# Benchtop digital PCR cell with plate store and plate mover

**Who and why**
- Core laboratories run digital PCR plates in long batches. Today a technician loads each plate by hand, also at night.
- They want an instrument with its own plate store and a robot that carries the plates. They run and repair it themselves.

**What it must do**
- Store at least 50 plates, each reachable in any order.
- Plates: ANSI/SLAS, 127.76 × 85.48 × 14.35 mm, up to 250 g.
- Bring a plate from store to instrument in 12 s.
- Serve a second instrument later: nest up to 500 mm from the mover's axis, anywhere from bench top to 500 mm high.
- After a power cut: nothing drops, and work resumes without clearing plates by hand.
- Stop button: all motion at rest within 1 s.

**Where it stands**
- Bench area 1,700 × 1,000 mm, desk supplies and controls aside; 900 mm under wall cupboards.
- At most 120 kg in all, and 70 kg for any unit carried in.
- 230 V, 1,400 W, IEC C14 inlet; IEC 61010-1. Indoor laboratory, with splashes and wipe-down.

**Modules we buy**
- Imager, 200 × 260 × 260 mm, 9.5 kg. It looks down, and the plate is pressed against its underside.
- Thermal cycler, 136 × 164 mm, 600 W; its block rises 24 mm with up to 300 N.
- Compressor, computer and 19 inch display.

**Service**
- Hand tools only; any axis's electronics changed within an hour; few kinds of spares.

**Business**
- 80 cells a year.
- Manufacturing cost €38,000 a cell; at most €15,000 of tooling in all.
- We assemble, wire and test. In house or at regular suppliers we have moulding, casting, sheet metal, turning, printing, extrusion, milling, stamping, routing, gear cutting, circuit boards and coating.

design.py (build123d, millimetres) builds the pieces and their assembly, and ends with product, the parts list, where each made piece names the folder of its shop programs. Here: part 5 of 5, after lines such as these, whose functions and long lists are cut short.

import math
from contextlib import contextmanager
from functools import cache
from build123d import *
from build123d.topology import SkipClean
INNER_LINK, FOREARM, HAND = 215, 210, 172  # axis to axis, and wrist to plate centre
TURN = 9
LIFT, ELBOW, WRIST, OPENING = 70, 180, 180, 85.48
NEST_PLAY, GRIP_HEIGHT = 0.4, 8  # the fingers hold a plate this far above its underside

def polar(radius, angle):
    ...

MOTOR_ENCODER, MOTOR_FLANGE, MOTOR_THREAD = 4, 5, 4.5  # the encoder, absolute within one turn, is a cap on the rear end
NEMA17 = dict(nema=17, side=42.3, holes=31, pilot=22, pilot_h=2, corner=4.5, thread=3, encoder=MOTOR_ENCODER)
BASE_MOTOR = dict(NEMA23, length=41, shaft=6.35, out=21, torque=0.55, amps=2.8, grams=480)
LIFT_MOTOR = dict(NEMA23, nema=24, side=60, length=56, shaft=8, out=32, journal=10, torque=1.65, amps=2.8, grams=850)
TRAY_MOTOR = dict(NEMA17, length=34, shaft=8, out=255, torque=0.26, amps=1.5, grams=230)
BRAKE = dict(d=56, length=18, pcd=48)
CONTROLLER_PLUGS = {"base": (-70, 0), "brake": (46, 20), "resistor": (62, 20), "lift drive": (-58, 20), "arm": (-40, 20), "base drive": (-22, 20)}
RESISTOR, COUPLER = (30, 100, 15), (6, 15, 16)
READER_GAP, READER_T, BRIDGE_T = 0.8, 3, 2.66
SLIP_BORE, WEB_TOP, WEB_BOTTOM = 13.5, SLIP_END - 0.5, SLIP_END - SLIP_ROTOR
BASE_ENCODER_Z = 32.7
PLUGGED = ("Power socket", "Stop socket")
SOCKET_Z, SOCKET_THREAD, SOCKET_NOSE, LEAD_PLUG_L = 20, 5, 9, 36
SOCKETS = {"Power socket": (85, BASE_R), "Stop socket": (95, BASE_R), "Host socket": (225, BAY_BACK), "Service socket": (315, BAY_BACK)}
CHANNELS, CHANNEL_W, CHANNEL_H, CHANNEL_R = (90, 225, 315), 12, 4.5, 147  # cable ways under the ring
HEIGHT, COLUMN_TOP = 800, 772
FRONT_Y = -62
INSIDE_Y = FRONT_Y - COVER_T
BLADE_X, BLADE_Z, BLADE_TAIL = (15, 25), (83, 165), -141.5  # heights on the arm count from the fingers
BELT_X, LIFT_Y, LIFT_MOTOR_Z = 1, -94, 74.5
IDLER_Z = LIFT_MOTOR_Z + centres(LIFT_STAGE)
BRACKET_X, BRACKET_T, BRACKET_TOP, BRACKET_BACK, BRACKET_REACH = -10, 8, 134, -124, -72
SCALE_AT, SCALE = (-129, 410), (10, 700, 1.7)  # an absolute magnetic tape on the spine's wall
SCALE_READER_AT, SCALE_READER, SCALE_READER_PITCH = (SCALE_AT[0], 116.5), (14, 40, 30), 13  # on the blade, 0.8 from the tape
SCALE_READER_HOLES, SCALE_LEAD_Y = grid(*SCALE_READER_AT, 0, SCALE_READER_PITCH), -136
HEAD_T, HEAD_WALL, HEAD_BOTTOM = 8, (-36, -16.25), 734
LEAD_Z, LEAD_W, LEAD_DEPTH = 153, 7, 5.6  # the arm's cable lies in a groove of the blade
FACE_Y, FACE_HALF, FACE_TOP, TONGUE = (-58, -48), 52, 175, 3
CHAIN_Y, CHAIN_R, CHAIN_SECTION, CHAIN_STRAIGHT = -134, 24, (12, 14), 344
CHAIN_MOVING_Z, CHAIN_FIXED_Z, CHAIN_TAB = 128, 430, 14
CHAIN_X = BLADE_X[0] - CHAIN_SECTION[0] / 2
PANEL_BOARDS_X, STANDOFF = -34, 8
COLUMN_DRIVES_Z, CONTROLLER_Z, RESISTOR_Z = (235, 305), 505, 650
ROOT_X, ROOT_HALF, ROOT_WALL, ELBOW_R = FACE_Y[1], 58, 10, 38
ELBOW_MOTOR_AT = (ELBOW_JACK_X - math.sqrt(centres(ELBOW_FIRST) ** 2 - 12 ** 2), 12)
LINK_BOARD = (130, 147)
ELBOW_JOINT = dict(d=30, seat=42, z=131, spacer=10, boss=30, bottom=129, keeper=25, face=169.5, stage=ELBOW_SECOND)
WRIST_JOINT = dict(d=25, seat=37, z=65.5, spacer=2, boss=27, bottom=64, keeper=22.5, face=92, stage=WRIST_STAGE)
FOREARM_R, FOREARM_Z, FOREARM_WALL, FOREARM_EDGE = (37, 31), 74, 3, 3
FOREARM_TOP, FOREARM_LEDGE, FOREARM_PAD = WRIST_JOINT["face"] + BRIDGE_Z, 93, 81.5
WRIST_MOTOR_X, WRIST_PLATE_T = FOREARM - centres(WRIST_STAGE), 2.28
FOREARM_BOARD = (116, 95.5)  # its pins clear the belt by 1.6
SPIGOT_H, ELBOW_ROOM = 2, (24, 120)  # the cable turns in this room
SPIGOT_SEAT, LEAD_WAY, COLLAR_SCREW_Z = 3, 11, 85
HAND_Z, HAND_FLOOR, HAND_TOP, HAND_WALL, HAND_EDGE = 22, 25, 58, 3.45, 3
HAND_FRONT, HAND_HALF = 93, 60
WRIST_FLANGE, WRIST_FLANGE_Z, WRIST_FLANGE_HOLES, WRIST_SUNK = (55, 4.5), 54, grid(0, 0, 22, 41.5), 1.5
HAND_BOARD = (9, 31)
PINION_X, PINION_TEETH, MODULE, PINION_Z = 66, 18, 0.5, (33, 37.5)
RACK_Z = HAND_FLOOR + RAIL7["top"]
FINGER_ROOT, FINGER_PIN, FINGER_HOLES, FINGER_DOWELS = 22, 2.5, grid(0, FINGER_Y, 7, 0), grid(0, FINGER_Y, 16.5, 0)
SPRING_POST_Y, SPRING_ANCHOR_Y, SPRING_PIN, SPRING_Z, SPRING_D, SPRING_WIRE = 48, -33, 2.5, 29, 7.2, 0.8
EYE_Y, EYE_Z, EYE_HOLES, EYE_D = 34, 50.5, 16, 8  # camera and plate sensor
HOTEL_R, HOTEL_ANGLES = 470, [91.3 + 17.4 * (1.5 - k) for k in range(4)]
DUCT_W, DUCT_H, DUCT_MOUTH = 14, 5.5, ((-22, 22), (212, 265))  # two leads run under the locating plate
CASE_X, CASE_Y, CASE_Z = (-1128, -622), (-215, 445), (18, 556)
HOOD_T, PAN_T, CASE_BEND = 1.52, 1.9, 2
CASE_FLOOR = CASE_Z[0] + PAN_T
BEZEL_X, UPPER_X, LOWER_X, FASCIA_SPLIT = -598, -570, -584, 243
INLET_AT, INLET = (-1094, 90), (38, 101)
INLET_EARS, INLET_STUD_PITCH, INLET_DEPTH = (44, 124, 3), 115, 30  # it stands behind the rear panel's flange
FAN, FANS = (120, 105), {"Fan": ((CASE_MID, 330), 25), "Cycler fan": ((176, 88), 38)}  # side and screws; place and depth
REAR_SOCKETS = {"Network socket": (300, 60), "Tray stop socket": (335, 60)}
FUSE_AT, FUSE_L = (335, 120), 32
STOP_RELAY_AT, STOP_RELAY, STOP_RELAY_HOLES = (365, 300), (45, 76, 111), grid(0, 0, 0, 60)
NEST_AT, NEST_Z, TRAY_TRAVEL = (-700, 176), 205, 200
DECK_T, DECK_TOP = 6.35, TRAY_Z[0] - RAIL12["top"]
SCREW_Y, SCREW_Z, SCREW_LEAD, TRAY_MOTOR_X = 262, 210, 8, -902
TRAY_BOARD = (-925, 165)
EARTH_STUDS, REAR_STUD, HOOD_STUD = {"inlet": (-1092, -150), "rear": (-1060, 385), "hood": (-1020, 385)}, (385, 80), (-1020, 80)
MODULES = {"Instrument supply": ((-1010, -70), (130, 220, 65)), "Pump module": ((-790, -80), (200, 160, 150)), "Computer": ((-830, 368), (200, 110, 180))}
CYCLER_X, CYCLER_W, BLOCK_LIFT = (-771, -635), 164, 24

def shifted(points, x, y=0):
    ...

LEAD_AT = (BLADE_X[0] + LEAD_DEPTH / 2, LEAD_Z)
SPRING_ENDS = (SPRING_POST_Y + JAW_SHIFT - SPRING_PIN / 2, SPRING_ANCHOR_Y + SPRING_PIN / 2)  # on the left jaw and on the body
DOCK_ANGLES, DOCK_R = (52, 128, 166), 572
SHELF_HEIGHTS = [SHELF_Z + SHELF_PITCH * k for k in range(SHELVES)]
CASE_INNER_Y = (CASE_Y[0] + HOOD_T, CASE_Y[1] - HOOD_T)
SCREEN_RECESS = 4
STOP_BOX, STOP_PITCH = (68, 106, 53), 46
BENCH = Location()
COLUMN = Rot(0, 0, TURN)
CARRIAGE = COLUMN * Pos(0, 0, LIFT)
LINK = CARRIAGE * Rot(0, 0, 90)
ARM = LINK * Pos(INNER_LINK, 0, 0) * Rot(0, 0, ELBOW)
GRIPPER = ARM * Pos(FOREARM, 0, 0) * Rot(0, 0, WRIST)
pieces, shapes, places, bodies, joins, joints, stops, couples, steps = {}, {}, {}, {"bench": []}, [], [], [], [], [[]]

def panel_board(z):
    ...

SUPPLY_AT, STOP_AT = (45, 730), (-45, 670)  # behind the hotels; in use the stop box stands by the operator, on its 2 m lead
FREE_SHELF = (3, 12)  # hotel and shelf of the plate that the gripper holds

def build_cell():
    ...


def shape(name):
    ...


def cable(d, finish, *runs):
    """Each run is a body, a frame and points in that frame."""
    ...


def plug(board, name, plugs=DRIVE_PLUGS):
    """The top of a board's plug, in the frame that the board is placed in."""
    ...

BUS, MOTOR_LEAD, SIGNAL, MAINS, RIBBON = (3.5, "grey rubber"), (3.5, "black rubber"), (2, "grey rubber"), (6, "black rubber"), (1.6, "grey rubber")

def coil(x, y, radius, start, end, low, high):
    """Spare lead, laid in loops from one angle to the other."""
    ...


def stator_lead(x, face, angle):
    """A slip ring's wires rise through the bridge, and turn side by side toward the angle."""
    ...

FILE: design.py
def base_cables():
    ring = BASE_ENCODER_Z + WEB_BOTTOM
    for (angle, radius), channel, side in zip(SOCKETS.values(), (CHANNELS[0], *CHANNELS), (-1, 1, 0, 0)):
        x, y = polar(radius - SOCKET_THREAD, angle - channel)
        wall = [(x, y, SOCKET_Z), (153, 0.94 * y, SOCKET_Z - 0.5)] if side else [(x, y, SOCKET_Z - 1)]
        yield cable(3, "grey rubber", ("bench", Rot(0, 0, channel), wall + [
            (147, 0.8 * y, 14), (146, 0.45 * y, 7), (140, 2.5 * side, 2.4), (125, 2.5 * side, 2.2), (70, 2.5 * side, 2.2), (20, 2.5 * side, 2.2), (11, 2.2 * side, 2.4), (4.5, 1.5 * side, 5), (1, side, ring)]))
    power = [(20, 600, 3), (SUPPLY_AT[0] - 2, SUPPLY_AT[1] - 103, 13), (SUPPLY_AT[0], SUPPLY_AT[1] - 87.5, 15)]
    stop = [(-2, 640, 2.6), (-1, 760, 2.6), (8, 826, 2.6), *coil(10, 900, 60, -45, 1260, 2.6, 22), (-47, 800, 13), (STOP_AT[0], STOP_AT[1] + STOP_BOX[1] / 2, 13)]
    for name, side, end in zip(PLUGGED, (1, -1), (power, stop)):
        angle, radius = SOCKETS[name]
        duct = [(3 * side, y, 2.6) for y in (DUCT_MOUTH[1][1] - 6, 300, 420, DOCK_R)]
        yield cable(5, "black rubber", ("bench", BENCH, [(*polar(radius + LEAD_PLUG_L, angle), SOCKET_Z), (*polar(radius + LEAD_PLUG_L + 12, angle), SOCKET_Z - 2), (11 * side, 238, 7), *duct, *end]))
    # Six cores, of two further stop contacts and one of the reset button, branch off, and run behind plate and link to the instrument's stop relay.
    (y, z), rear = REAR_SOCKETS["Tray stop socket"], CASE_X[0] - LEAD_PLUG_L
    behind = [(-6, 600), (-30, 590), *(polar(DOCK_R + 7, angle) for angle in (98, 106, 114, 121)), (-322, 470), (-326, 440), (-350, 428), (-420, 429), (-560, 433), (-598, 441),
              (-626, 473), (-670, 482), (-760, 482), (-960, 482), (-1100, 478), (-1175, 440)]
    yield cable(5, "black rubber", ("bench", BENCH, [*((*p, 2.6) for p in behind), (rear - 32, y + 45, z / 3), (rear - 24, y + 8, z - 10), (rear, y, z)]))

def column_cables():
    base, lift, control = (panel_board(z) for z in (*COLUMN_DRIVES_Z, CONTROLLER_Z))
    run = lambda *points: ("column", COLUMN, points)
    out = lambda point, dx=0, dy=-9, dz=0: (point[0] + dx, point[1] + dy, point[2] + dz)
    socket = lambda name: plug(control, name, CONTROLLER_PLUGS)
    riser = lambda x, z: [(x, -40, 39), (x, -56, 39), (x, -63.5, 40.6), (x, -68, 47), (x, -68.5, 62), (x, -68.5, z)]
    # The main harness stays in its clips on the panel until it is under the controller's middle, well aside of the belt's keeper.
    across = [(-0.5, 300), (-0.5, 346), (-5, 359), (-17, 365), (-29, 371), (PANEL_BOARDS_X, 384), (PANEL_BOARDS_X, 398)]
    yield cable(*RIBBON, run(*stator_lead(0, BASE_ENCODER_Z, -90), (-0.5, -26, 40.5), *riser(-0.5, 200), *((x, -68.5, z) for x, z in across),
                             out(socket("base"), 0, 6, -26), out(socket("base"), 0, -8, -14), out(socket("base"), 0, -7, -3), socket("base")))
    yield cable(*SIGNAL, run((7.5, 19, 35), (14, 14, 36), (18, 2, 38.5), (13, -20, 39), *riser(3, 176), (1.5, -71, 187), (-4, -71.5, 193), (-18, -72, 198), (-30, -80, 204), (-36, -90, 222),
                             out(plug(base, "sense"), 3, -9, -6), plug(base, "sense")))
    for start, between, end in ((socket("lift drive"), [], plug(lift, "in")), (socket("base drive"), [(-60, -106, 430), (-56, -114, 380), (-42, -116, 310)], plug(base, "in"))):
        yield cable(*BUS, run(start, out(start, 0, -12, -10), *between, out(end, 0, -18, 24), out(end, 0, -9, 3), end))
    yield cable(*MOTOR_LEAD, run(plug(base, "motor"), out(plug(base, "motor"), 0, -9, -8), (-42, LIFT_Y, 196), (-42, LIFT_Y, BRACKET_TOP + BASE_MOTOR["length"] + MOTOR_ENCODER)))
    yield cable(*MOTOR_LEAD, run(plug(lift, "motor"), out(plug(lift, "motor"), -5, -12, -8), (-68, -102, 240), (-77, -112, 150), (-77, -112, 126), (-71, -111, 114), (-68, -110, LIFT_MOTOR_Z + LIFT_MOTOR["side"] / 2)))
    coil_end = (HEAD_WALL[0] - 5, *shifted([polar(BRAKE["d"] / 2, 240)], LIFT_Y, IDLER_Z)[0])
    yield cable(*SIGNAL, run(socket("brake"), out(socket("brake"), 1, -12, 4), (-48, -108, 590), (-40, -114, 660), (-39, -114, 722), coil_end))
    for side in (-1, 1):
        pin, end = out(socket("resistor"), 0, 0, 2.5 * side), (PANEL_BOARDS_X + 6 * side, INSIDE_Y - RESISTOR[2] / 2, RESISTOR_Z - RESISTOR[1] / 2)
        yield cable(*SIGNAL, run(pin, out(pin, -2, -6, 5), out(end, 8 - 4 * side, -12, -15), end))
    fixed, low = CHAIN_X - 2 * CHAIN_R, (LIFT + CHAIN_MOVING_Z + CHAIN_FIXED_Z - CHAIN_STRAIGHT) / 2
    chain = lambda y: [(fixed, y, CHAIN_FIXED_Z + 15), (fixed, y, CHAIN_FIXED_Z - 20), (fixed, y, (CHAIN_FIXED_Z + low) / 2),
                       *((CHAIN_X - CHAIN_R + x, y, low + z) for x, z in (polar(CHAIN_R, angle) for angle in (180, 225, 270, 315, 360)))]
    board, lane = Pos(LINK_BOARD[0], 0, LINK_BOARD[1]), CHAIN_Y + 2
    yield cable(*BUS, run(socket("arm"), out(socket("arm"), 3, -14, 4), (-45, -120, 468), *chain(lane)),
                ("link", CARRIAGE, [(CHAIN_X, lane, CHAIN_MOVING_Z - 8), (CHAIN_X, lane + 1, LEAD_Z - 9), (CHAIN_X + 4, lane + 8, LEAD_Z),
                                    (LEAD_AT[0], CHAIN_Y + 22, LEAD_Z), (LEAD_AT[0], FRONT_Y - 10, LEAD_Z), (LEAD_AT[0], FACE_Y[1], LEAD_Z)]),
                ("link", LINK, [(ROOT_X + ROOT_WALL, -LEAD_AT[0], LEAD_Z), (10, -23, 151), (70, -20, 151), (92, -12, 153.5), (108, -10.5, 158.5), plug(board, "in")]))
    through = [(CHAIN_X, CHAIN_MOVING_Z - 8), (CHAIN_X, LEAD_Z - 9), (CHAIN_X + 2.5, LEAD_Z - 2.5), (BLADE_X[0] + 3, LEAD_Z), (BLADE_X[1] + 3, LEAD_Z)]
    reader = (BLADE_X[1] + SCALE_READER[2] / 2, SCALE_AT[0] - 3, SCALE_READER_AT[1] + SCALE_READER[1] / 2)
    yield cable(*SIGNAL, run(plug(lift, "sense"), out(plug(lift, "sense"), 1, -12, 6), (-42, -104, 370), (-37, -112, 440), (-36, -120, 462), (-37, -132, 463), *chain(SCALE_LEAD_Y)),
                ("link", CARRIAGE, [*((x, SCALE_LEAD_Y, z) for x, z in through), out(reader, -3, -2, 12), reader]))


def arm_cables():
    link, forearm, hand = (Pos(x, 0, z) for x, z in (LINK_BOARD, FOREARM_BOARD, HAND_BOARD))
    ring, reader = lambda joint: joint["face"] + WEB_BOTTOM, lambda joint: joint["face"] + READER_GAP + READER_T / 2
    for kind, points in (
            (MOTOR_LEAD, [plug(link, "motor"), (108, 10.5, 158.5), (92, 12, 154), (66, 19, 153), (25, 18, 154), (ELBOW_MOTOR_AT[0] + NEMA17["side"] / 2, 15, 156)]),
            (RIBBON, [*stator_lead(INNER_LINK, ELBOW_JOINT["face"], 222), (196, -14.5, 178.2), (182, -16.5, 177.8), (168, -15, 176), (156, -12, 170), (146, -11.5, 162), plug(link, "out")]),
            (SIGNAL, [plug(link, "sense"), (149, 11, 162), (156, 11, 169), (166, 15, 173), (180, 16.5, 172.5), (191, 13, 172), (INNER_LINK - 19, 7.5, reader(ELBOW_JOINT))])):
        yield cable(*kind, ("link", LINK, points))
    seat, under = FOREARM_PAD - SPIGOT_SEAT, FOREARM_Z + FOREARM_WALL + 1.2
    for kind, points in (
            (BUS, [(0, 0, ring(ELBOW_JOINT)), (0, 0, ELBOW_ROOM[1]), (0, 0, seat + COUPLER[2])]),
            (RIBBON, [(COUPLER[0] / 2, 0, seat + 1.5), (8, 0, under + 0.4), (13, 0, under), (24, 0, under), (30, -1.5, 80.5), (33, -8, 88), (33, -18, 97), (38, -25, 103), (52, -26, 105), (78, -26, 106),
                      (95, -19, 109), plug(forearm, "in")]),
            (MOTOR_LEAD, [plug(forearm, "motor"), (93, 11, 109), (WRIST_MOTOR_X + NEMA17["side"] / 2, 10, 109)]),
            (RIBBON, [*stator_lead(FOREARM, WRIST_JOINT["face"], 222), (191, -14.5, 100.8), (175, -17, 101), (152, -18, 104), (136, -16, 108), plug(forearm, "out")]),
            (SIGNAL, [plug(forearm, "sense"), (139, 14, 106), (152, 17, 101), (167, 18, 97), (183, 15, 95), (FOREARM - 19, 7.5, reader(WRIST_JOINT))])):
        yield cable(*kind, ("forearm", ARM, points))
    eye = HAND_FRONT - HAND_WALL
    for kind, points in (
            (BUS, [(0, 0, ring(WRIST_JOINT)), (0, 0, WRIST_FLANGE_Z + 1), (0, -4, 47.5), plug(hand, "in")]),
            (MOTOR_LEAD, [plug(hand, "motor"), (6, 9, 48), (30, 5, 50), (PINION_X - NEMA17["side"] / 2, 4, 52)]),
            (SIGNAL, [plug(hand, "out"), (26, -14, 47), (38, -24, 48), (55, 1 - EYE_Y, 50), (eye - 18, -EYE_Y, EYE_Z)]),
            (SIGNAL, [plug(hand, "sense"), (28, 15, 46.5), (38, 24, 48), (55, EYE_Y - 1, 50), (eye - 12, EYE_Y, EYE_Z)])):
        yield cable(*kind, ("gripper", GRIPPER, points))


def instrument_cables():
    top = {name: CASE_FLOOR + size[2] for name, (_, size) in MODULES.items()}
    supply, computer, board = top["Instrument supply"], top["Computer"], Pos(*TRAY_BOARD, DECK_TOP + 4)
    inlet, low, data, earth = CASE_INNER_Y[0] + PAN_T + INLET_DEPTH, (5, "black rubber"), (4, "grey rubber"), (3, "#9acd32 rubber")
    main, rear, hood = EARTH_STUDS.values()
    ports, (network, stop) = -930, [(CASE_X[0] + SOCKET_THREAD, *at) for at in REAR_SOCKETS.values()]
    fuse = lambda rise: (CASE_X[0] + FUSE_L, FUSE_AT[0], FUSE_AT[1] + rise)
    relay = lambda x, y, drop=0: (CASE_X[0] + x, STOP_RELAY_AT[0] + y, STOP_RELAY_AT[1] - STOP_RELAY[1] / 2 - drop)
    for kind, points in (
            # The inlet's leads end in insulated push-on tags; its earth lead is the longest, and the last to come taut.
            (MAINS, [(INLET_AT[0], inlet, 115), (INLET_AT[0] + 2, -160, 120), (-1072, -134, 116), (-1057, -126, 102), (-1055, -125, supply)]),
            (earth, [(INLET_AT[0], inlet, 66), (INLET_AT[0], -165, 66), (-1098, -115, 64), (-1098, -88, 48), (-1094, -92, 29), (main[0], -112, 23), (main[0], main[1] + 19, CASE_FLOOR + 2.5)]),
            (earth, [(rear[0] - 19, rear[1], CASE_FLOOR + 2.5), (-1094, rear[1], 27), (-1116, rear[1], 42), (CASE_X[0] + PAN_T + 2.5, REAR_STUD[0], REAR_STUD[1] - 19)]),
            # The hood's earth lead is 800 long: it is fastened with the hood lifted off, and coils up as the hood comes down.
            (earth, [(hood[0], hood[1] + 19, CASE_FLOOR + 2.5), (-1014, 418, 25), (-993, 422, 28), (-967, 394, 29), *coil(-1020, 345, 62, 0, -560, 30, 44),
                     (-1062, 412, 45), (-1032, 435, 48), (HOOD_STUD[0], CASE_INNER_Y[1] - 2.5, HOOD_STUD[1] - 19)]),
            (low, [(-1040, 20, supply), (-1040, 40, 130), (-1036, 100, 167), (-1010, 250, 172), (-965, 335, 152), (ports, 345, 150)]),
            (low, [(-965, -60, supply), (-950, -60, 108), (-915, -60, 115), (-890, -60, 115)]),
            (MAINS, [(-965, 20, supply), (-945, 28, 112), (-870, 85, 161), (-810, 138, 165), (CYCLER_X[0], 150, 164)]),
            (low, [(-990, 20, supply), (-988, 25, 200), (-930, 70, 290), (-835, 100, 300)]),
            # The motor rail of tray and cycler block stays in the case: supply, fuse, stop relay, tray board, cycler
            (low, [(-1060, 20, supply), (-1060, 40, 130), (-1060, 100, 167), (-1062, 245, 170), (-1062, 300, 135), (-1074, 330, 118), fuse(-2.5)]),
            (low, [fuse(2.5), (-1080, 337, 127), (-1072, 345, 160), relay(54, -14, 30), relay(54, -14)]),
            (low, [relay(90, -14), relay(91, -18, 20), (-1030, 300, 222), (-1008, 220, 214), (-970, 150, 226), (-930, 146, 218), plug(board, "out")]),
            (data, [stop, (-1104, stop[1] + 2, 63), (-1092, 352, 90), (-1096, 368, 170), relay(30, 4, 30), relay(30, 4)]),
            (data, [relay(90, 14), relay(92, 16, 22), (-1000, 402, 200), (-955, 410, 186), (ports, 410, 185)]),  # the relay's signalling contact
            (data, [plug(board, "out"), (-925, 140, 210), (-960, 136, 204), (-974, 150, 182), (-950, 170, 164), (-860, 176, 164), (CYCLER_X[0], 176, 164)]),
            (data, [(-915, 330, computer), (-925, 322, 232), (-962, 270, 248), (-968, 190, 228), (-952, 158, 208), plug(board, "in")]),
            (low, [plug(board, "motor"), (-944, 192, 210), (-962, 230, 212), (-956, SCREW_Y - 8, SCREW_Z), (TRAY_MOTOR_X - TRAY_MOTOR["length"] - MOTOR_ENCODER, SCREW_Y - 4, SCREW_Z)]),
            (data, [network, (-1080, network[1] + 4, 64), (-990, 350, 96), (ports, 365, 100)]),
            (data, [(-860, 313, 160), (-860, 290, 162), (-845, 225, 164), (-805, 202, 164), (CYCLER_X[0], 200, 164)]),  # to the cycler
            (data, [(-880, 335, computer), (-880, 330, 250), (-868, 295, 315), (-835, 280, 330)]),  # to the imager
            (data, [(-900, 325, computer), (-900, 315, 250), (-890, 180, 272), (-870, 20, 250), (-860, -30, top["Pump module"])]),
            (data, [(-920, 400, computer), (-935, 390, 235), (-1050, 260, 250), (-1104, 165, 250), (-1112, 150, FANS["Fan"][0][1] - FAN[0] / 2)]),
            (data, [(ports, 390, 180), (-975, 380, 184), (-1080, 270, 186), (-1108, 226, 172), (-1112, 220, FANS["Cycler fan"][0][1] + FAN[0] / 2)]),
            ((6, "white plastic"), [(-760, -30, top["Pump module"]), (-760, -22, 230), (-760, 15, 290), (-760, 56, 300)]),
            (low, [(-770, 370, computer), (-765, 368, 270), (-715, 352, 355), (-650, 335, 382), (-615, 300, 385), (UPPER_X - SCREEN_RECESS - 12, 290, 385)])):
        yield cable(*kind, ("bench", BENCH, points))


# ---- The show
def reach(x, y, z, heading):
    """The joints' values that put the plate's underside at (x, y, z), with the gripper pointing along heading."""
    back = polar(HAND, heading)
    x, y = x - back[0], y - back[1]
    bend = -math.acos((x ** 2 + y ** 2 - INNER_LINK ** 2 - FOREARM ** 2) / (2 * INNER_LINK * FOREARM))
    link = math.degrees(math.atan2(y, x) - math.atan2(FOREARM * math.sin(bend), INNER_LINK + FOREARM * math.cos(bend))) % 360
    elbow = math.degrees(bend) + 360 - ELBOW
    return dict(base=round(link - TURN - 90, 2), lift=z + GRIP_HEIGHT - LIFT, elbow=round(elbow, 2), wrist=round(heading - link - elbow, 2))


def work_cycle():
    """The plate goes into the instrument's tray, and from there to its shelf; the tray runs in, and the cycler's block rises."""
    hop, tray, angle, shelf = 7, NEST_AT[0] + TRAY_TRAVEL, HOTEL_ANGLES[FREE_SHELF[0] - 1], SHELF_HEIGHTS[FREE_SHELF[1]]
    at_tray = lambda back, up: reach(tray + back, NEST_AT[1], NEST_Z + up, 180)
    at_hotel = lambda back, up: reach(*polar(HOTEL_R - back, angle), shelf + up, angle)
    moves = [(dict(at_tray(170, 3 * hop), tray=TRAY_TRAVEL), 1.6), (at_tray(0, hop), 0.6), (at_tray(0, 0), 0.2), ({"left jaw": 3}, 0.25), ({"left jaw": 0}, 0.25),
             (at_tray(0, hop), 0.2), (at_tray(280, 3 * hop), 0.6), (dict(at_hotel(180, hop), tray=0), 1.6),
             *[(at_hotel(back, hop), 0.15) for back in range(150, -1, -30)], (at_hotel(0, 0), 0.2), ({"left jaw": 3, "cycler block": BLOCK_LIFT}, 0.6)]
    return [dict(move=move, seconds=seconds, steady=seconds < 0.2) for move, seconds in moves]


if __name__ == "__main__":
    build_cell()
    assembly = Compound(children=[
        *[at * shape("Base ring") for at in places["Base ring"]],  # Base ring
        *[at * shape("Main bearing outer ring") for at in places["Main bearing outer ring"]],  # Main bearing outer ring
        *[at * shape("Main bearing inner ring") for at in places["Main bearing inner ring"]],  # Main bearing inner ring
        *[at * shape("Cap screw M5x25") for at in places["Cap screw M5x25"]],  # Cap screw M5x25
        *[at * shape("Ring pulley") for at in places["Ring pulley"]],  # Ring pulley
        *[at * shape("Cap screw M3x20") for at in places["Cap screw M3x20"]],  # Cap screw M3x20
        *[at * shape("Encoder ring") for at in places["Encoder ring"]],  # Encoder ring
        *[at * shape("Power socket") for at in places["Power socket"]],  # Power socket
        *[at * shape("Stop socket") for at in places["Stop socket"]],  # Stop socket
        *[at * shape("Host socket") for at in places["Host socket"]],  # Host socket
        *[at * shape("Service socket") for at in places["Service socket"]],  # Service socket
        *[at * shape("Turntable") for at in places["Turntable"]],  # Turntable
        *[at * shape("Dowel 4x20") for at in places["Dowel 4x20"]],  # Dowel 4x20
        *[at * shape("Bumper") for at in places["Bumper"]],  # Bumper
        *[at * shape("Spine") for at in places["Spine"]],  # Spine
        *[at * shape("Lift scale") for at in places["Lift scale"]],  # Lift scale
        *[at * shape("Lift rail") for at in places["Lift rail"]],  # Lift rail
        *[at * shape("Lift block") for at in places["Lift block"]],  # Lift block
        *[at * shape("Cap screw M5x16") for at in places["Cap screw M5x16"]],  # Cap screw M5x16
        *[at * shape("Carriage blade") for at in places["Carriage blade"]],  # Carriage blade
        *[at * shape("Scale reader") for at in places["Scale reader"]],  # Scale reader
        *[at * shape("Flat screw M5x14") for at in places["Flat screw M5x14"]],  # Flat screw M5x14
        *[at * shape("Chain anchor") for at in places["Chain anchor"]],  # Chain anchor
        *[at * shape("Clinch nut M3") for at in places["Clinch nut M3"]],  # Clinch nut M3
        *[at * shape("Button screw M3x6") for at in places["Button screw M3x6"]],  # Button screw M3x6
        *[at * shape("Energy chain") for at in places["Energy chain"]],  # Energy chain
        *[at * shape("Button screw M3x8") for at in places["Button screw M3x8"]],  # Button screw M3x8
        *[at * shape("Flat screw M6x25") for at in places["Flat screw M6x25"]],  # Flat screw M6x25
        *[at * shape("Motor bracket") for at in places["Motor bracket"]],  # Motor bracket
        *[at * shape("Lift motor") for at in places["Lift motor"]],  # Lift motor
        *[at * shape("Lift motor shaft") for at in places["Lift motor shaft"]],  # Lift motor shaft
        *[at * shape("Lift pulley") for at in places["Lift pulley"]],  # Lift pulley
        *[at * shape("Set screw M4") for at in places["Set screw M4"]],  # Set screw M4
        *[at * shape("Lift belt") for at in places["Lift belt"]],  # Lift belt
        *[at * shape("Lift yoke") for at in places["Lift yoke"]],  # Lift yoke
        *[at * shape("Outboard bearing outer ring") for at in places["Outboard bearing outer ring"]],  # Outboard bearing outer ring
        *[at * shape("Outboard bearing inner ring") for at in places["Outboard bearing inner ring"]],  # Outboard bearing inner ring
        *[at * shape("Cap screw M4x18") for at in places["Cap screw M4x18"]],  # Cap screw M4x18
        *[at * shape("Base motor") for at in places["Base motor"]],  # Base motor
        *[at * shape("Base motor shaft") for at in places["Base motor shaft"]],  # Base motor shaft
        *[at * shape("Base motor pulley") for at in places["Base motor pulley"]],  # Base motor pulley
        *[at * shape("Set screw M3") for at in places["Set screw M3"]],  # Set screw M3
        *[at * shape("Nut bar") for at in places["Nut bar"]],  # Nut bar
        *[at * shape("Cap screw M4x12") for at in places["Cap screw M4x12"]],  # Cap screw M4x12
        *[at * shape("Flat screw M4x20") for at in places["Flat screw M4x20"]],  # Flat screw M4x20
        *[at * shape("Cap screw M5x55") for at in places["Cap screw M5x55"]],  # Cap screw M5x55
        *[at * shape("Column head") for at in places["Column head"]],  # Column head
        *[at * shape("Jack bearing outer ring") for at in places["Jack bearing outer ring"]],  # Jack bearing outer ring
        *[at * shape("Jack bearing inner ring") for at in places["Jack bearing inner ring"]],  # Jack bearing inner ring
        *[at * shape("Idler pulley") for at in places["Idler pulley"]],  # Idler pulley
        *[at * shape("Idler shaft") for at in places["Idler shaft"]],  # Idler shaft
        *[at * shape("Brake") for at in places["Brake"]],  # Brake
        *[at * shape("Brake disc") for at in places["Brake disc"]],  # Brake disc
        *[at * shape("Brake lever") for at in places["Brake lever"]],  # Brake lever
        *[at * shape("Cap screw M3x25") for at in places["Cap screw M3x25"]],  # Cap screw M3x25
        *[at * shape("Cap screw M5x20") for at in places["Cap screw M5x20"]],  # Cap screw M5x20
        *[at * shape("Belt jaw") for at in places["Belt jaw"]],  # Belt jaw
        *[at * shape("Belt keeper") for at in places["Belt keeper"]],  # Belt keeper
        *[at * shape("Flat screw M4x30") for at in places["Flat screw M4x30"]],  # Flat screw M4x30
        *[at * shape("Base jack housing") for at in places["Base jack housing"]],  # Base jack housing
        *[at * shape("Base jackshaft") for at in places["Base jackshaft"]],  # Base jackshaft
        *[at * shape("Base jack pulley") for at in places["Base jack pulley"]],  # Base jack pulley
        *[at * shape("Washer M4") for at in places["Washer M4"]],  # Washer M4
        *[at * shape("Cap screw M4x20") for at in places["Cap screw M4x20"]],  # Cap screw M4x20
        *[at * shape("Base pinion pulley") for at in places["Base pinion pulley"]],  # Base pinion pulley
        *[at * shape("Base motor belt") for at in places["Base motor belt"]],  # Base motor belt
        *[at * shape("Front panel") for at in places["Front panel"]],  # Front panel
        *[at * shape("Standoff") for at in places["Standoff"]],  # Standoff
        *[at * shape("Cable clip") for at in places["Cable clip"]],  # Cable clip
        *[at * shape("Drive board") for at in places["Drive board"]],  # Drive board
        *[at * shape("Controller board") for at in places["Controller board"]],  # Controller board
        *[at * shape("Braking resistor") for at in places["Braking resistor"]],  # Braking resistor
        *[at * shape("Base belt") for at in places["Base belt"]],  # Base belt
        *[at * shape("Encoder bridge") for at in places["Encoder bridge"]],  # Encoder bridge
        *[at * shape("Encoder reader") for at in places["Encoder reader"]],  # Encoder reader
        *[at * shape("Cap screw M2x5") for at in places["Cap screw M2x5"]],  # Cap screw M2x5
        *[at * shape("Slip ring stator") for at in places["Slip ring stator"]],  # Slip ring stator
        *[at * shape("Slip ring rotor") for at in places["Slip ring rotor"]],  # Slip ring rotor
        *[at * shape("Button screw M2.5x5") for at in places["Button screw M2.5x5"]],  # Button screw M2.5x5
        *[at * shape("Centre cover") for at in places["Centre cover"]],  # Centre cover
        *[at * shape("Flat screw M3x8") for at in places["Flat screw M3x8"]],  # Flat screw M3x8
        *[at * shape("Side cover") for at in places["Side cover"]],  # Side cover
        *[at * shape("Foot rib") for at in places["Foot rib"]],  # Foot rib
        *[at * shape("Insert M3") for at in places["Insert M3"]],  # Insert M3
        *[at * shape("Middle rib") for at in places["Middle rib"]],  # Middle rib
        *[at * shape("Top rib") for at in places["Top rib"]],  # Top rib
        *[at * shape("Blue cover") for at in places["Blue cover"]],  # Blue cover
        *[at * shape("Vent cover") for at in places["Vent cover"]],  # Vent cover
        *[at * shape("Cap") for at in places["Cap"]],  # Cap
        *[at * shape("Cap screw M3x10") for at in places["Cap screw M3x10"]],  # Cap screw M3x10
        *[at * shape("Carriage face") for at in places["Carriage face"]],  # Carriage face
        *[at * shape("Dowel 4x16") for at in places["Dowel 4x16"]],  # Dowel 4x16
        *[at * shape("Flat screw M5x20") for at in places["Flat screw M5x20"]],  # Flat screw M5x20
        *[at * shape("Inner link") for at in places["Inner link"]],  # Inner link
        *[at * shape("Long cable bush") for at in places["Long cable bush"]],  # Long cable bush
        *[at * shape("Link skirt") for at in places["Link skirt"]],  # Link skirt
        *[at * shape("Elbow bearing outer ring") for at in places["Elbow bearing outer ring"]],  # Elbow bearing outer ring
        *[at * shape("Elbow bearing inner ring") for at in places["Elbow bearing inner ring"]],  # Elbow bearing inner ring
        *[at * shape("Elbow shaft") for at in places["Elbow shaft"]],  # Elbow shaft
        *[at * shape("Elbow collar") for at in places["Elbow collar"]],  # Elbow collar
        *[at * shape("Elbow outer spacer") for at in places["Elbow outer spacer"]],  # Elbow outer spacer
        *[at * shape("Elbow inner spacer") for at in places["Elbow inner spacer"]],  # Elbow inner spacer
        *[at * shape("Elbow keeper") for at in places["Elbow keeper"]],  # Elbow keeper
        *[at * shape("Elbow pulley") for at in places["Elbow pulley"]],  # Elbow pulley
        *[at * shape("Button screw M3x12") for at in places["Button screw M3x12"]],  # Button screw M3x12
        *[at * shape("Elbow jack housing") for at in places["Elbow jack housing"]],  # Elbow jack housing
        *[at * shape("Elbow jackshaft") for at in places["Elbow jackshaft"]],  # Elbow jackshaft
        *[at * shape("Elbow pinion pulley") for at in places["Elbow pinion pulley"]],  # Elbow pinion pulley
        *[at * shape("Elbow belt") for at in places["Elbow belt"]],  # Elbow belt
        *[at * shape("Elbow motor") for at in places["Elbow motor"]],  # Elbow motor
        *[at * shape("Elbow motor shaft") for at in places["Elbow motor shaft"]],  # Elbow motor shaft
        *[at * shape("Elbow motor pulley") for at in places["Elbow motor pulley"]],  # Elbow motor pulley
        *[at * shape("Cap screw M3x8") for at in places["Cap screw M3x8"]],  # Cap screw M3x8
        *[at * shape("Elbow jack pulley") for at in places["Elbow jack pulley"]],  # Elbow jack pulley
        *[at * shape("Elbow motor belt") for at in places["Elbow motor belt"]],  # Elbow motor belt
        *[at * shape("Link belly") for at in places["Link belly"]],  # Link belly
        *[at * shape("Forearm") for at in places["Forearm"]],  # Forearm
        *[at * shape("Wrist bearing outer ring") for at in places["Wrist bearing outer ring"]],  # Wrist bearing outer ring
        *[at * shape("Wrist bearing inner ring") for at in places["Wrist bearing inner ring"]],  # Wrist bearing inner ring
        *[at * shape("Wrist shaft") for at in places["Wrist shaft"]],  # Wrist shaft
        *[at * shape("Wrist cable bush") for at in places["Wrist cable bush"]],  # Wrist cable bush
        *[at * shape("Gripper lid") for at in places["Gripper lid"]],  # Gripper lid
        *[at * shape("Wrist outer spacer") for at in places["Wrist outer spacer"]],  # Wrist outer spacer
        *[at * shape("Wrist inner spacer") for at in places["Wrist inner spacer"]],  # Wrist inner spacer
        *[at * shape("Wrist keeper") for at in places["Wrist keeper"]],  # Wrist keeper
        *[at * shape("Wrist pulley") for at in places["Wrist pulley"]],  # Wrist pulley
        *[at * shape("Gripper body") for at in places["Gripper body"]],  # Gripper body
        *[at * shape("Spring pin") for at in places["Spring pin"]],  # Spring pin
        *[at * shape("Grip spring") for at in places["Grip spring"]],  # Grip spring
        *[at * shape("Grip rail") for at in places["Grip rail"]],  # Grip rail
        *[at * shape("Grip block") for at in places["Grip block"]],  # Grip block
        *[at * shape("Dowel 3x8") for at in places["Dowel 3x8"]],  # Dowel 3x8
        *[at * shape("Rack") for at in places["Rack"]],  # Rack
        *[at * shape("Dowel 2.5x8") for at in places["Dowel 2.5x8"]],  # Dowel 2.5x8
        *[at * shape("Finger diamond pin") for at in places["Finger diamond pin"]],  # Finger diamond pin
        *[at * shape("Flat screw M2x6") for at in places["Flat screw M2x6"]],  # Flat screw M2x6
        *[at * shape("Finger") for at in places["Finger"]],  # Finger
        *[at * shape("Finger pad") for at in places["Finger pad"]],  # Finger pad
        *[at * shape("Flat screw M2.5x8") for at in places["Flat screw M2.5x8"]],  # Flat screw M2.5x8
        *[at * shape("Grip motor plate") for at in places["Grip motor plate"]],  # Grip motor plate
        *[at * shape("Grip motor") for at in places["Grip motor"]],  # Grip motor
        *[at * shape("Grip motor shaft") for at in places["Grip motor shaft"]],  # Grip motor shaft
        *[at * shape("Flat screw M3x6") for at in places["Flat screw M3x6"]],  # Flat screw M3x6
        *[at * shape("Pinion") for at in places["Pinion"]],  # Pinion
        *[at * shape("Camera") for at in places["Camera"]],  # Camera
        *[at * shape("Flat screw M2x8") for at in places["Flat screw M2x8"]],  # Flat screw M2x8
        *[at * shape("Plate sensor") for at in places["Plate sensor"]],  # Plate sensor
        *[at * shape("Flat screw M3x35") for at in places["Flat screw M3x35"]],  # Flat screw M3x35
        *[at * shape("Wrist motor plate") for at in places["Wrist motor plate"]],  # Wrist motor plate
        *[at * shape("Wrist motor") for at in places["Wrist motor"]],  # Wrist motor
        *[at * shape("Wrist motor shaft") for at in places["Wrist motor shaft"]],  # Wrist motor shaft
        *[at * shape("Wrist motor pulley") for at in places["Wrist motor pulley"]],  # Wrist motor pulley
        *[at * shape("Wrist belt") for at in places["Wrist belt"]],  # Wrist belt
        *[at * shape("Bus coupler") for at in places["Bus coupler"]],  # Bus coupler
        *[at * shape("Forearm lid") for at in places["Forearm lid"]],  # Forearm lid
        *[at * shape("Flat screw M3x12") for at in places["Flat screw M3x12"]],  # Flat screw M3x12
        *[at * shape("Cap screw M3x16") for at in places["Cap screw M3x16"]],  # Cap screw M3x16
        *[at * shape("Link lid") for at in places["Link lid"]],  # Link lid
        *[at * shape("Locating plate") for at in places["Locating plate"]],  # Locating plate
        *[at * shape("Dowel 6x16") for at in places["Dowel 6x16"]],  # Dowel 6x16
        *[at * shape("Diamond pin") for at in places["Diamond pin"]],  # Diamond pin
        *[at * shape("Instrument link") for at in places["Instrument link"]],  # Instrument link
        *[at * shape("Button screw M4x6") for at in places["Button screw M4x6"]],  # Button screw M4x6
        *[at * shape("Dock cleat") for at in places["Dock cleat"]],  # Dock cleat
        *[at * shape("Button screw M4x25") for at in places["Button screw M4x25"]],  # Button screw M4x25
        *[at * shape("Lead plug") for at in places["Lead plug"]],  # Lead plug
        *[at * shape("Hotel foot") for at in places["Hotel foot"]],  # Hotel foot
        *[at * shape("Hotel frame") for at in places["Hotel frame"]],  # Hotel frame
        *[at * shape("Flat screw M5x25") for at in places["Flat screw M5x25"]],  # Flat screw M5x25
        *[at * shape("Shelf") for at in places["Shelf"]],  # Shelf
        *[at * shape("Hotel roof") for at in places["Hotel roof"]],  # Hotel roof
        *[at * shape("Teach target") for at in places["Teach target"]],  # Teach target
        *[at * shape("Hotel stay") for at in places["Hotel stay"]],  # Hotel stay
        *[at * shape("Flat screw M3x25") for at in places["Flat screw M3x25"]],  # Flat screw M3x25
        *[at * shape("Microplate") for at in places["Microplate"]],  # Microplate
        *[at * shape("Thumb screw") for at in places["Thumb screw"]],  # Thumb screw
        *[at * shape("Chassis") for at in places["Chassis"]],  # Chassis
        *[at * shape("Clinch nut M4") for at in places["Clinch nut M4"]],  # Clinch nut M4
        *[at * shape("Earth stud") for at in places["Earth stud"]],  # Earth stud
        *[at * shape("Toothed washer") for at in places["Toothed washer"]],  # Toothed washer
        *[at * shape("Earth tag") for at in places["Earth tag"]],  # Earth tag
        *[at * shape("Earth nut") for at in places["Earth nut"]],  # Earth nut
        *[at * shape("Rubber foot") for at in places["Rubber foot"]],  # Rubber foot
        *[at * shape("Button screw M4x12") for at in places["Button screw M4x12"]],  # Button screw M4x12
        *[at * shape("Dock bar") for at in places["Dock bar"]],  # Dock bar
        *[at * shape("Air duct") for at in places["Air duct"]],  # Air duct
        *[at * shape("Fan gasket") for at in places["Fan gasket"]],  # Fan gasket
        *[at * shape("Instrument supply") for at in places["Instrument supply"]],  # Instrument supply
        *[at * shape("Button screw M4x8") for at in places["Button screw M4x8"]],  # Button screw M4x8
        *[at * shape("Pump module") for at in places["Pump module"]],  # Pump module
        *[at * shape("Computer") for at in places["Computer"]],  # Computer
        *[at * shape("Tray deck") for at in places["Tray deck"]],  # Tray deck
        *[at * shape("Cycler") for at in places["Cycler"]],  # Cycler
        *[at * shape("Cycler block") for at in places["Cycler block"]],  # Cycler block
        *[at * shape("Button screw M5x16") for at in places["Button screw M5x16"]],  # Button screw M5x16
        *[at * shape("Tray rail") for at in places["Tray rail"]],  # Tray rail
        *[at * shape("Tray block") for at in places["Tray block"]],  # Tray block
        *[at * shape("Board spacer") for at in places["Board spacer"]],  # Board spacer
        *[at * shape("Button screw M3x10") for at in places["Button screw M3x10"]],  # Button screw M3x10
        *[at * shape("Tray") for at in places["Tray"]],  # Tray
        *[at * shape("Flat screw M3x16") for at in places["Flat screw M3x16"]],  # Flat screw M3x16
        *[at * shape("Tray motor angle") for at in places["Tray motor angle"]],  # Tray motor angle
        *[at * shape("Tray motor") for at in places["Tray motor"]],  # Tray motor
        *[at * shape("Tray motor shaft") for at in places["Tray motor shaft"]],  # Tray motor shaft
        *[at * shape("Button screw M3x5") for at in places["Button screw M3x5"]],  # Button screw M3x5
        *[at * shape("Nut block") for at in places["Nut block"]],  # Nut block
        *[at * shape("Lead nut") for at in places["Lead nut"]],  # Lead nut
        *[at * shape("Deck post") for at in places["Deck post"]],  # Deck post
        *[at * shape("Imager") for at in places["Imager"]],  # Imager
        *[at * shape("Button screw M5x12") for at in places["Button screw M5x12"]],  # Button screw M5x12
        *[at * shape("Rear panel") for at in places["Rear panel"]],  # Rear panel
        *[at * shape("Fan") for at in places["Fan"]],  # Fan
        *[at * shape("Cycler fan") for at in places["Cycler fan"]],  # Cycler fan
        *[at * shape("Inlet stud") for at in places["Inlet stud"]],  # Inlet stud
        *[at * shape("Mains inlet") for at in places["Mains inlet"]],  # Mains inlet
        *[at * shape("Mains switch") for at in places["Mains switch"]],  # Mains switch
        *[at * shape("Inlet nut") for at in places["Inlet nut"]],  # Inlet nut
        *[at * shape("Stop relay") for at in places["Stop relay"]],  # Stop relay
        *[at * shape("Network socket") for at in places["Network socket"]],  # Network socket
        *[at * shape("Socket nut") for at in places["Socket nut"]],  # Socket nut
        *[at * shape("Tray stop socket") for at in places["Tray stop socket"]],  # Tray stop socket
        *[at * shape("Fuse holder") for at in places["Fuse holder"]],  # Fuse holder
        *[at * shape("Button screw M4x10") for at in places["Button screw M4x10"]],  # Button screw M4x10
        *[at * shape("Wall spacer") for at in places["Wall spacer"]],  # Wall spacer
        *[at * shape("Bulkhead") for at in places["Bulkhead"]],  # Bulkhead
        *[at * shape("Bezel") for at in places["Bezel"]],  # Bezel
        *[at * shape("Upper fascia") for at in places["Upper fascia"]],  # Upper fascia
        *[at * shape("Display") for at in places["Display"]],  # Display
        *[at * shape("Lower fascia") for at in places["Lower fascia"]],  # Lower fascia
        *[at * shape("Flap frame") for at in places["Flap frame"]],  # Flap frame
        *[at * shape("Tray flap") for at in places["Tray flap"]],  # Tray flap
        *[at * shape("Dowel 6x60") for at in places["Dowel 6x60"]],  # Dowel 6x60
        *[at * shape("Dowel 3x16") for at in places["Dowel 3x16"]],  # Dowel 3x16
        *[at * shape("Cap screw M4x35") for at in places["Cap screw M4x35"]],  # Cap screw M4x35
        *[at * shape("Service door") for at in places["Service door"]],  # Service door
        *[at * shape("Flat screw M3x10") for at in places["Flat screw M3x10"]],  # Flat screw M3x10
        *[at * shape("Hood") for at in places["Hood"]],  # Hood
        *[at * shape("Hole plug") for at in places["Hole plug"]],  # Hole plug
        *[at * shape("Shoulder screw") for at in places["Shoulder screw"]],  # Shoulder screw
        *[at * shape("Power supply") for at in places["Power supply"]],  # Power supply
        *[at * shape("Stop box") for at in places["Stop box"]],  # Stop box
        *[at * shape("Stop button") for at in places["Stop button"]],  # Stop button
        *[at * shape("Reset button") for at in places["Reset button"]],  # Reset button
    ])

    product = {
        "name": "Plate mover with hotels and digital PCR instrument",
        "yearly": 80,
        "pieces": pieces,
        "bodies": bodies,
        "joins": joins,
        "joints": joints,
        "stops": stops,
        "couples": couples,
        "followers": [{"joint": "flap", "between": ["Tray flap-1", "Tray-1"], "toward": -1}],
        "order": steps[0],
        # The finger's dowel holes are drilled and reamed through the hardened bushes of one jig.
        "tolerances": {"Finger": {"features": [{"at": [PINION_X + x, 0, RACK_Z - 2], "position": 0.04} for x, _ in FINGER_DOWELS]}},
        "beside": ["Power supply-1", "Stop box-1", "Stop button-1", "Reset button-1"],
        "slings": [["Energy chain-1", "column", "link"]],
        "springs": [{"copy": "Grip spring-1", "from": ["left jaw", (GRIPPER * Pos(PINION_X, SPRING_ENDS[0], SPRING_Z)).position],
                     "to": ["gripper", (GRIPPER * Pos(PINION_X, SPRING_ENDS[1], SPRING_Z)).position]}],
        # Peak is the motor's holding torque through its gearing, less the losses: base 20:1, lift 60 mm a turn, elbow 15:1, wrist 5.7:1, jaws 28.3 mm a turn, tray 8 mm a turn.
        # The drivers' limits are the crests of the motors' rated currents, 1.41 times these, which give that torque; the elbow's is 0.83 of it, which is what its belt bears.
        # Rated is half of the peak, and just under two thirds for elbow and jaws, which is 44 % of a motor's rated heat at most.
        # Stretched out with the payload, full acceleration asks 4.1 N m of the base, 61 N of the lift, 3.1 N m of the elbow and 0.65 N m of the wrist, before friction.
        # On 42 V the lift still gives 100 N at full speed, against a back-EMF of 33 V. With the gripper turned aside, the path planner slows base and elbow to the wrist's rating.
        # The arm sinks by its own weight, so the lift's board limits the downward drive to 20 N: 70 N on a hand.
        # Spring and friction ask 26 N of the jaws' drive when they are wide open; it closes them with 6 N at most, which makes 20 N with the spring.
        "drives": [
            {"joint": "base", "by": ["Base motor-1", "Base motor shaft-1"], "rated": 5, "peak": 10, "speed": 180},
            {"joint": "lift", "by": ["Lift motor-1", "Lift motor shaft-1"], "rated": 82, "peak": 164, "speed": 750, "brake": True},
            {"joint": "elbow", "by": ["Elbow motor-1", "Elbow motor shaft-1"], "rated": 3.4, "peak": 5.4, "speed": 360},
            {"joint": "wrist", "by": ["Wrist motor-1", "Wrist motor shaft-1"], "rated": 0.68, "peak": 1.35, "speed": 720},
            {"joint": "left jaw", "by": ["Grip motor-1", "Grip motor shaft-1"], "rated": 33, "peak": 50, "speed": 25},
            {"joint": "tray", "by": ["Tray motor-1", "Tray motor shaft-1"], "rated": 50, "peak": 100, "speed": 135},
            {"joint": "cycler block", "by": ["Cycler-1", "Cycler block-1"], "rated": 150, "peak": 300, "speed": 40}],
        "tools": [{"on": "Gripper body-1", "at": (GRIPPER * Pos(HAND, 0, 0)).position, "payload_kg": 0.25}],

        # Rails of the mover: 42 V 3.6 A from the power supply, by the power socket and two circuits a pole of the base slip ring, to the controller.
        #   Motor rail, 42 V 3.1 A: by a 3.15 A time-lag fuse and the controller's two force-guided relays. Above 46 V the controller switches the braking
        #   resistor onto it, which burns the 30 W that the sinking lift gives back.
        #   Logic rail, 42 V 0.5 A: by a fuse of its own, stepped down to 3.3 V on each board; it stays on during a stop, so that no position is lost.
        #   The bus lead carries both rails, ground and RS-485: controller > lift board, controller > base board, and controller > energy chain >
        #   link board > elbow slip ring > forearm board > wrist slip ring > gripper board > camera. The PC is on the host socket (USB), a teach box on the service socket.
        # The stop (stop socket, four circuits): each of two NC contacts clears a latch of its own on the controller, which at once brakes all axes to rest, in 0.5 s at most.
        #   Each latch starts a timer of 0.6 s that drops one relay, within 0.66 s, whatever the controller chip does and even if the button is released; the relays cut the motor rail
        #   and, by contacts of their own, the brake, 42 V 0.2 A. Only pressing and releasing the reset button sets the latches again, and only if both relays have dropped.
        #   The button in the column's side opens the brake by hand, without power, for as long as it is pressed; the arm is then lifted with 50 N, and its other axes swing freely.
        # Each drive board has a stepper driver that regulates the winding current and reports faults, on which the controller closes the brake. The board's own divider limits the
        #   crest to 2.1 A, for elbow, wrist, grip and tray; a resistor in the encoder plugs of base and lift raises it to 4 A (2.8 A rms). The board's signal lead reads the base,
        #   elbow or wrist ring encoder, the lift's scale (through the energy chain) or the plate sensor, which looks into a nest before the fingers go in.
        #   No axis of the mover homes: ring encoders and scale are absolute, and so is the grip motor's encoder over the 350 degrees of the jaws' stroke. After a power cut the arm
        #   draws back level from where it stands, with its plate held. The tray finds its zero at its rear stop; it runs in at 20 N, and back out if it lags.
        # Rails of the instrument: mains by inlet, fuse and switch to its supply, earth to the chassis, and on to hood and rear panel; 48 V 13 A to the cycler; 24 V 11 A
        #   to imager, pump and computer, whose fused outputs feed both fans, the display and the logic of the tray's board. Its motor rail, 24 V 2 A, goes by a 2.5 A fuse
        #   and both contacts of the stop relay to the tray's board and the cycler's lift. That relay watches two further NC contacts of the stop button, and a short between their
        #   leads (tray stop socket, six circuits, limited to 50 mA); it stays open until reset is pressed and released, and tells the computer, which drops the move that was cut.
        #   The computer has a data lead each to cycler, imager, pump and tray board, and by the network socket to the PC that runs the mover;
        #   the PC sends the fingers in only when the tray is reported out, and the tray in only when they have left.
        "cables": [*base_cables(), *column_cables(), *arm_cables(), *instrument_cables()],
        "show": work_cycle(),
        "spec": {"grams": 103000, "size": [None, None, HEIGHT], "volts": 230, "watts": 1400},
    }
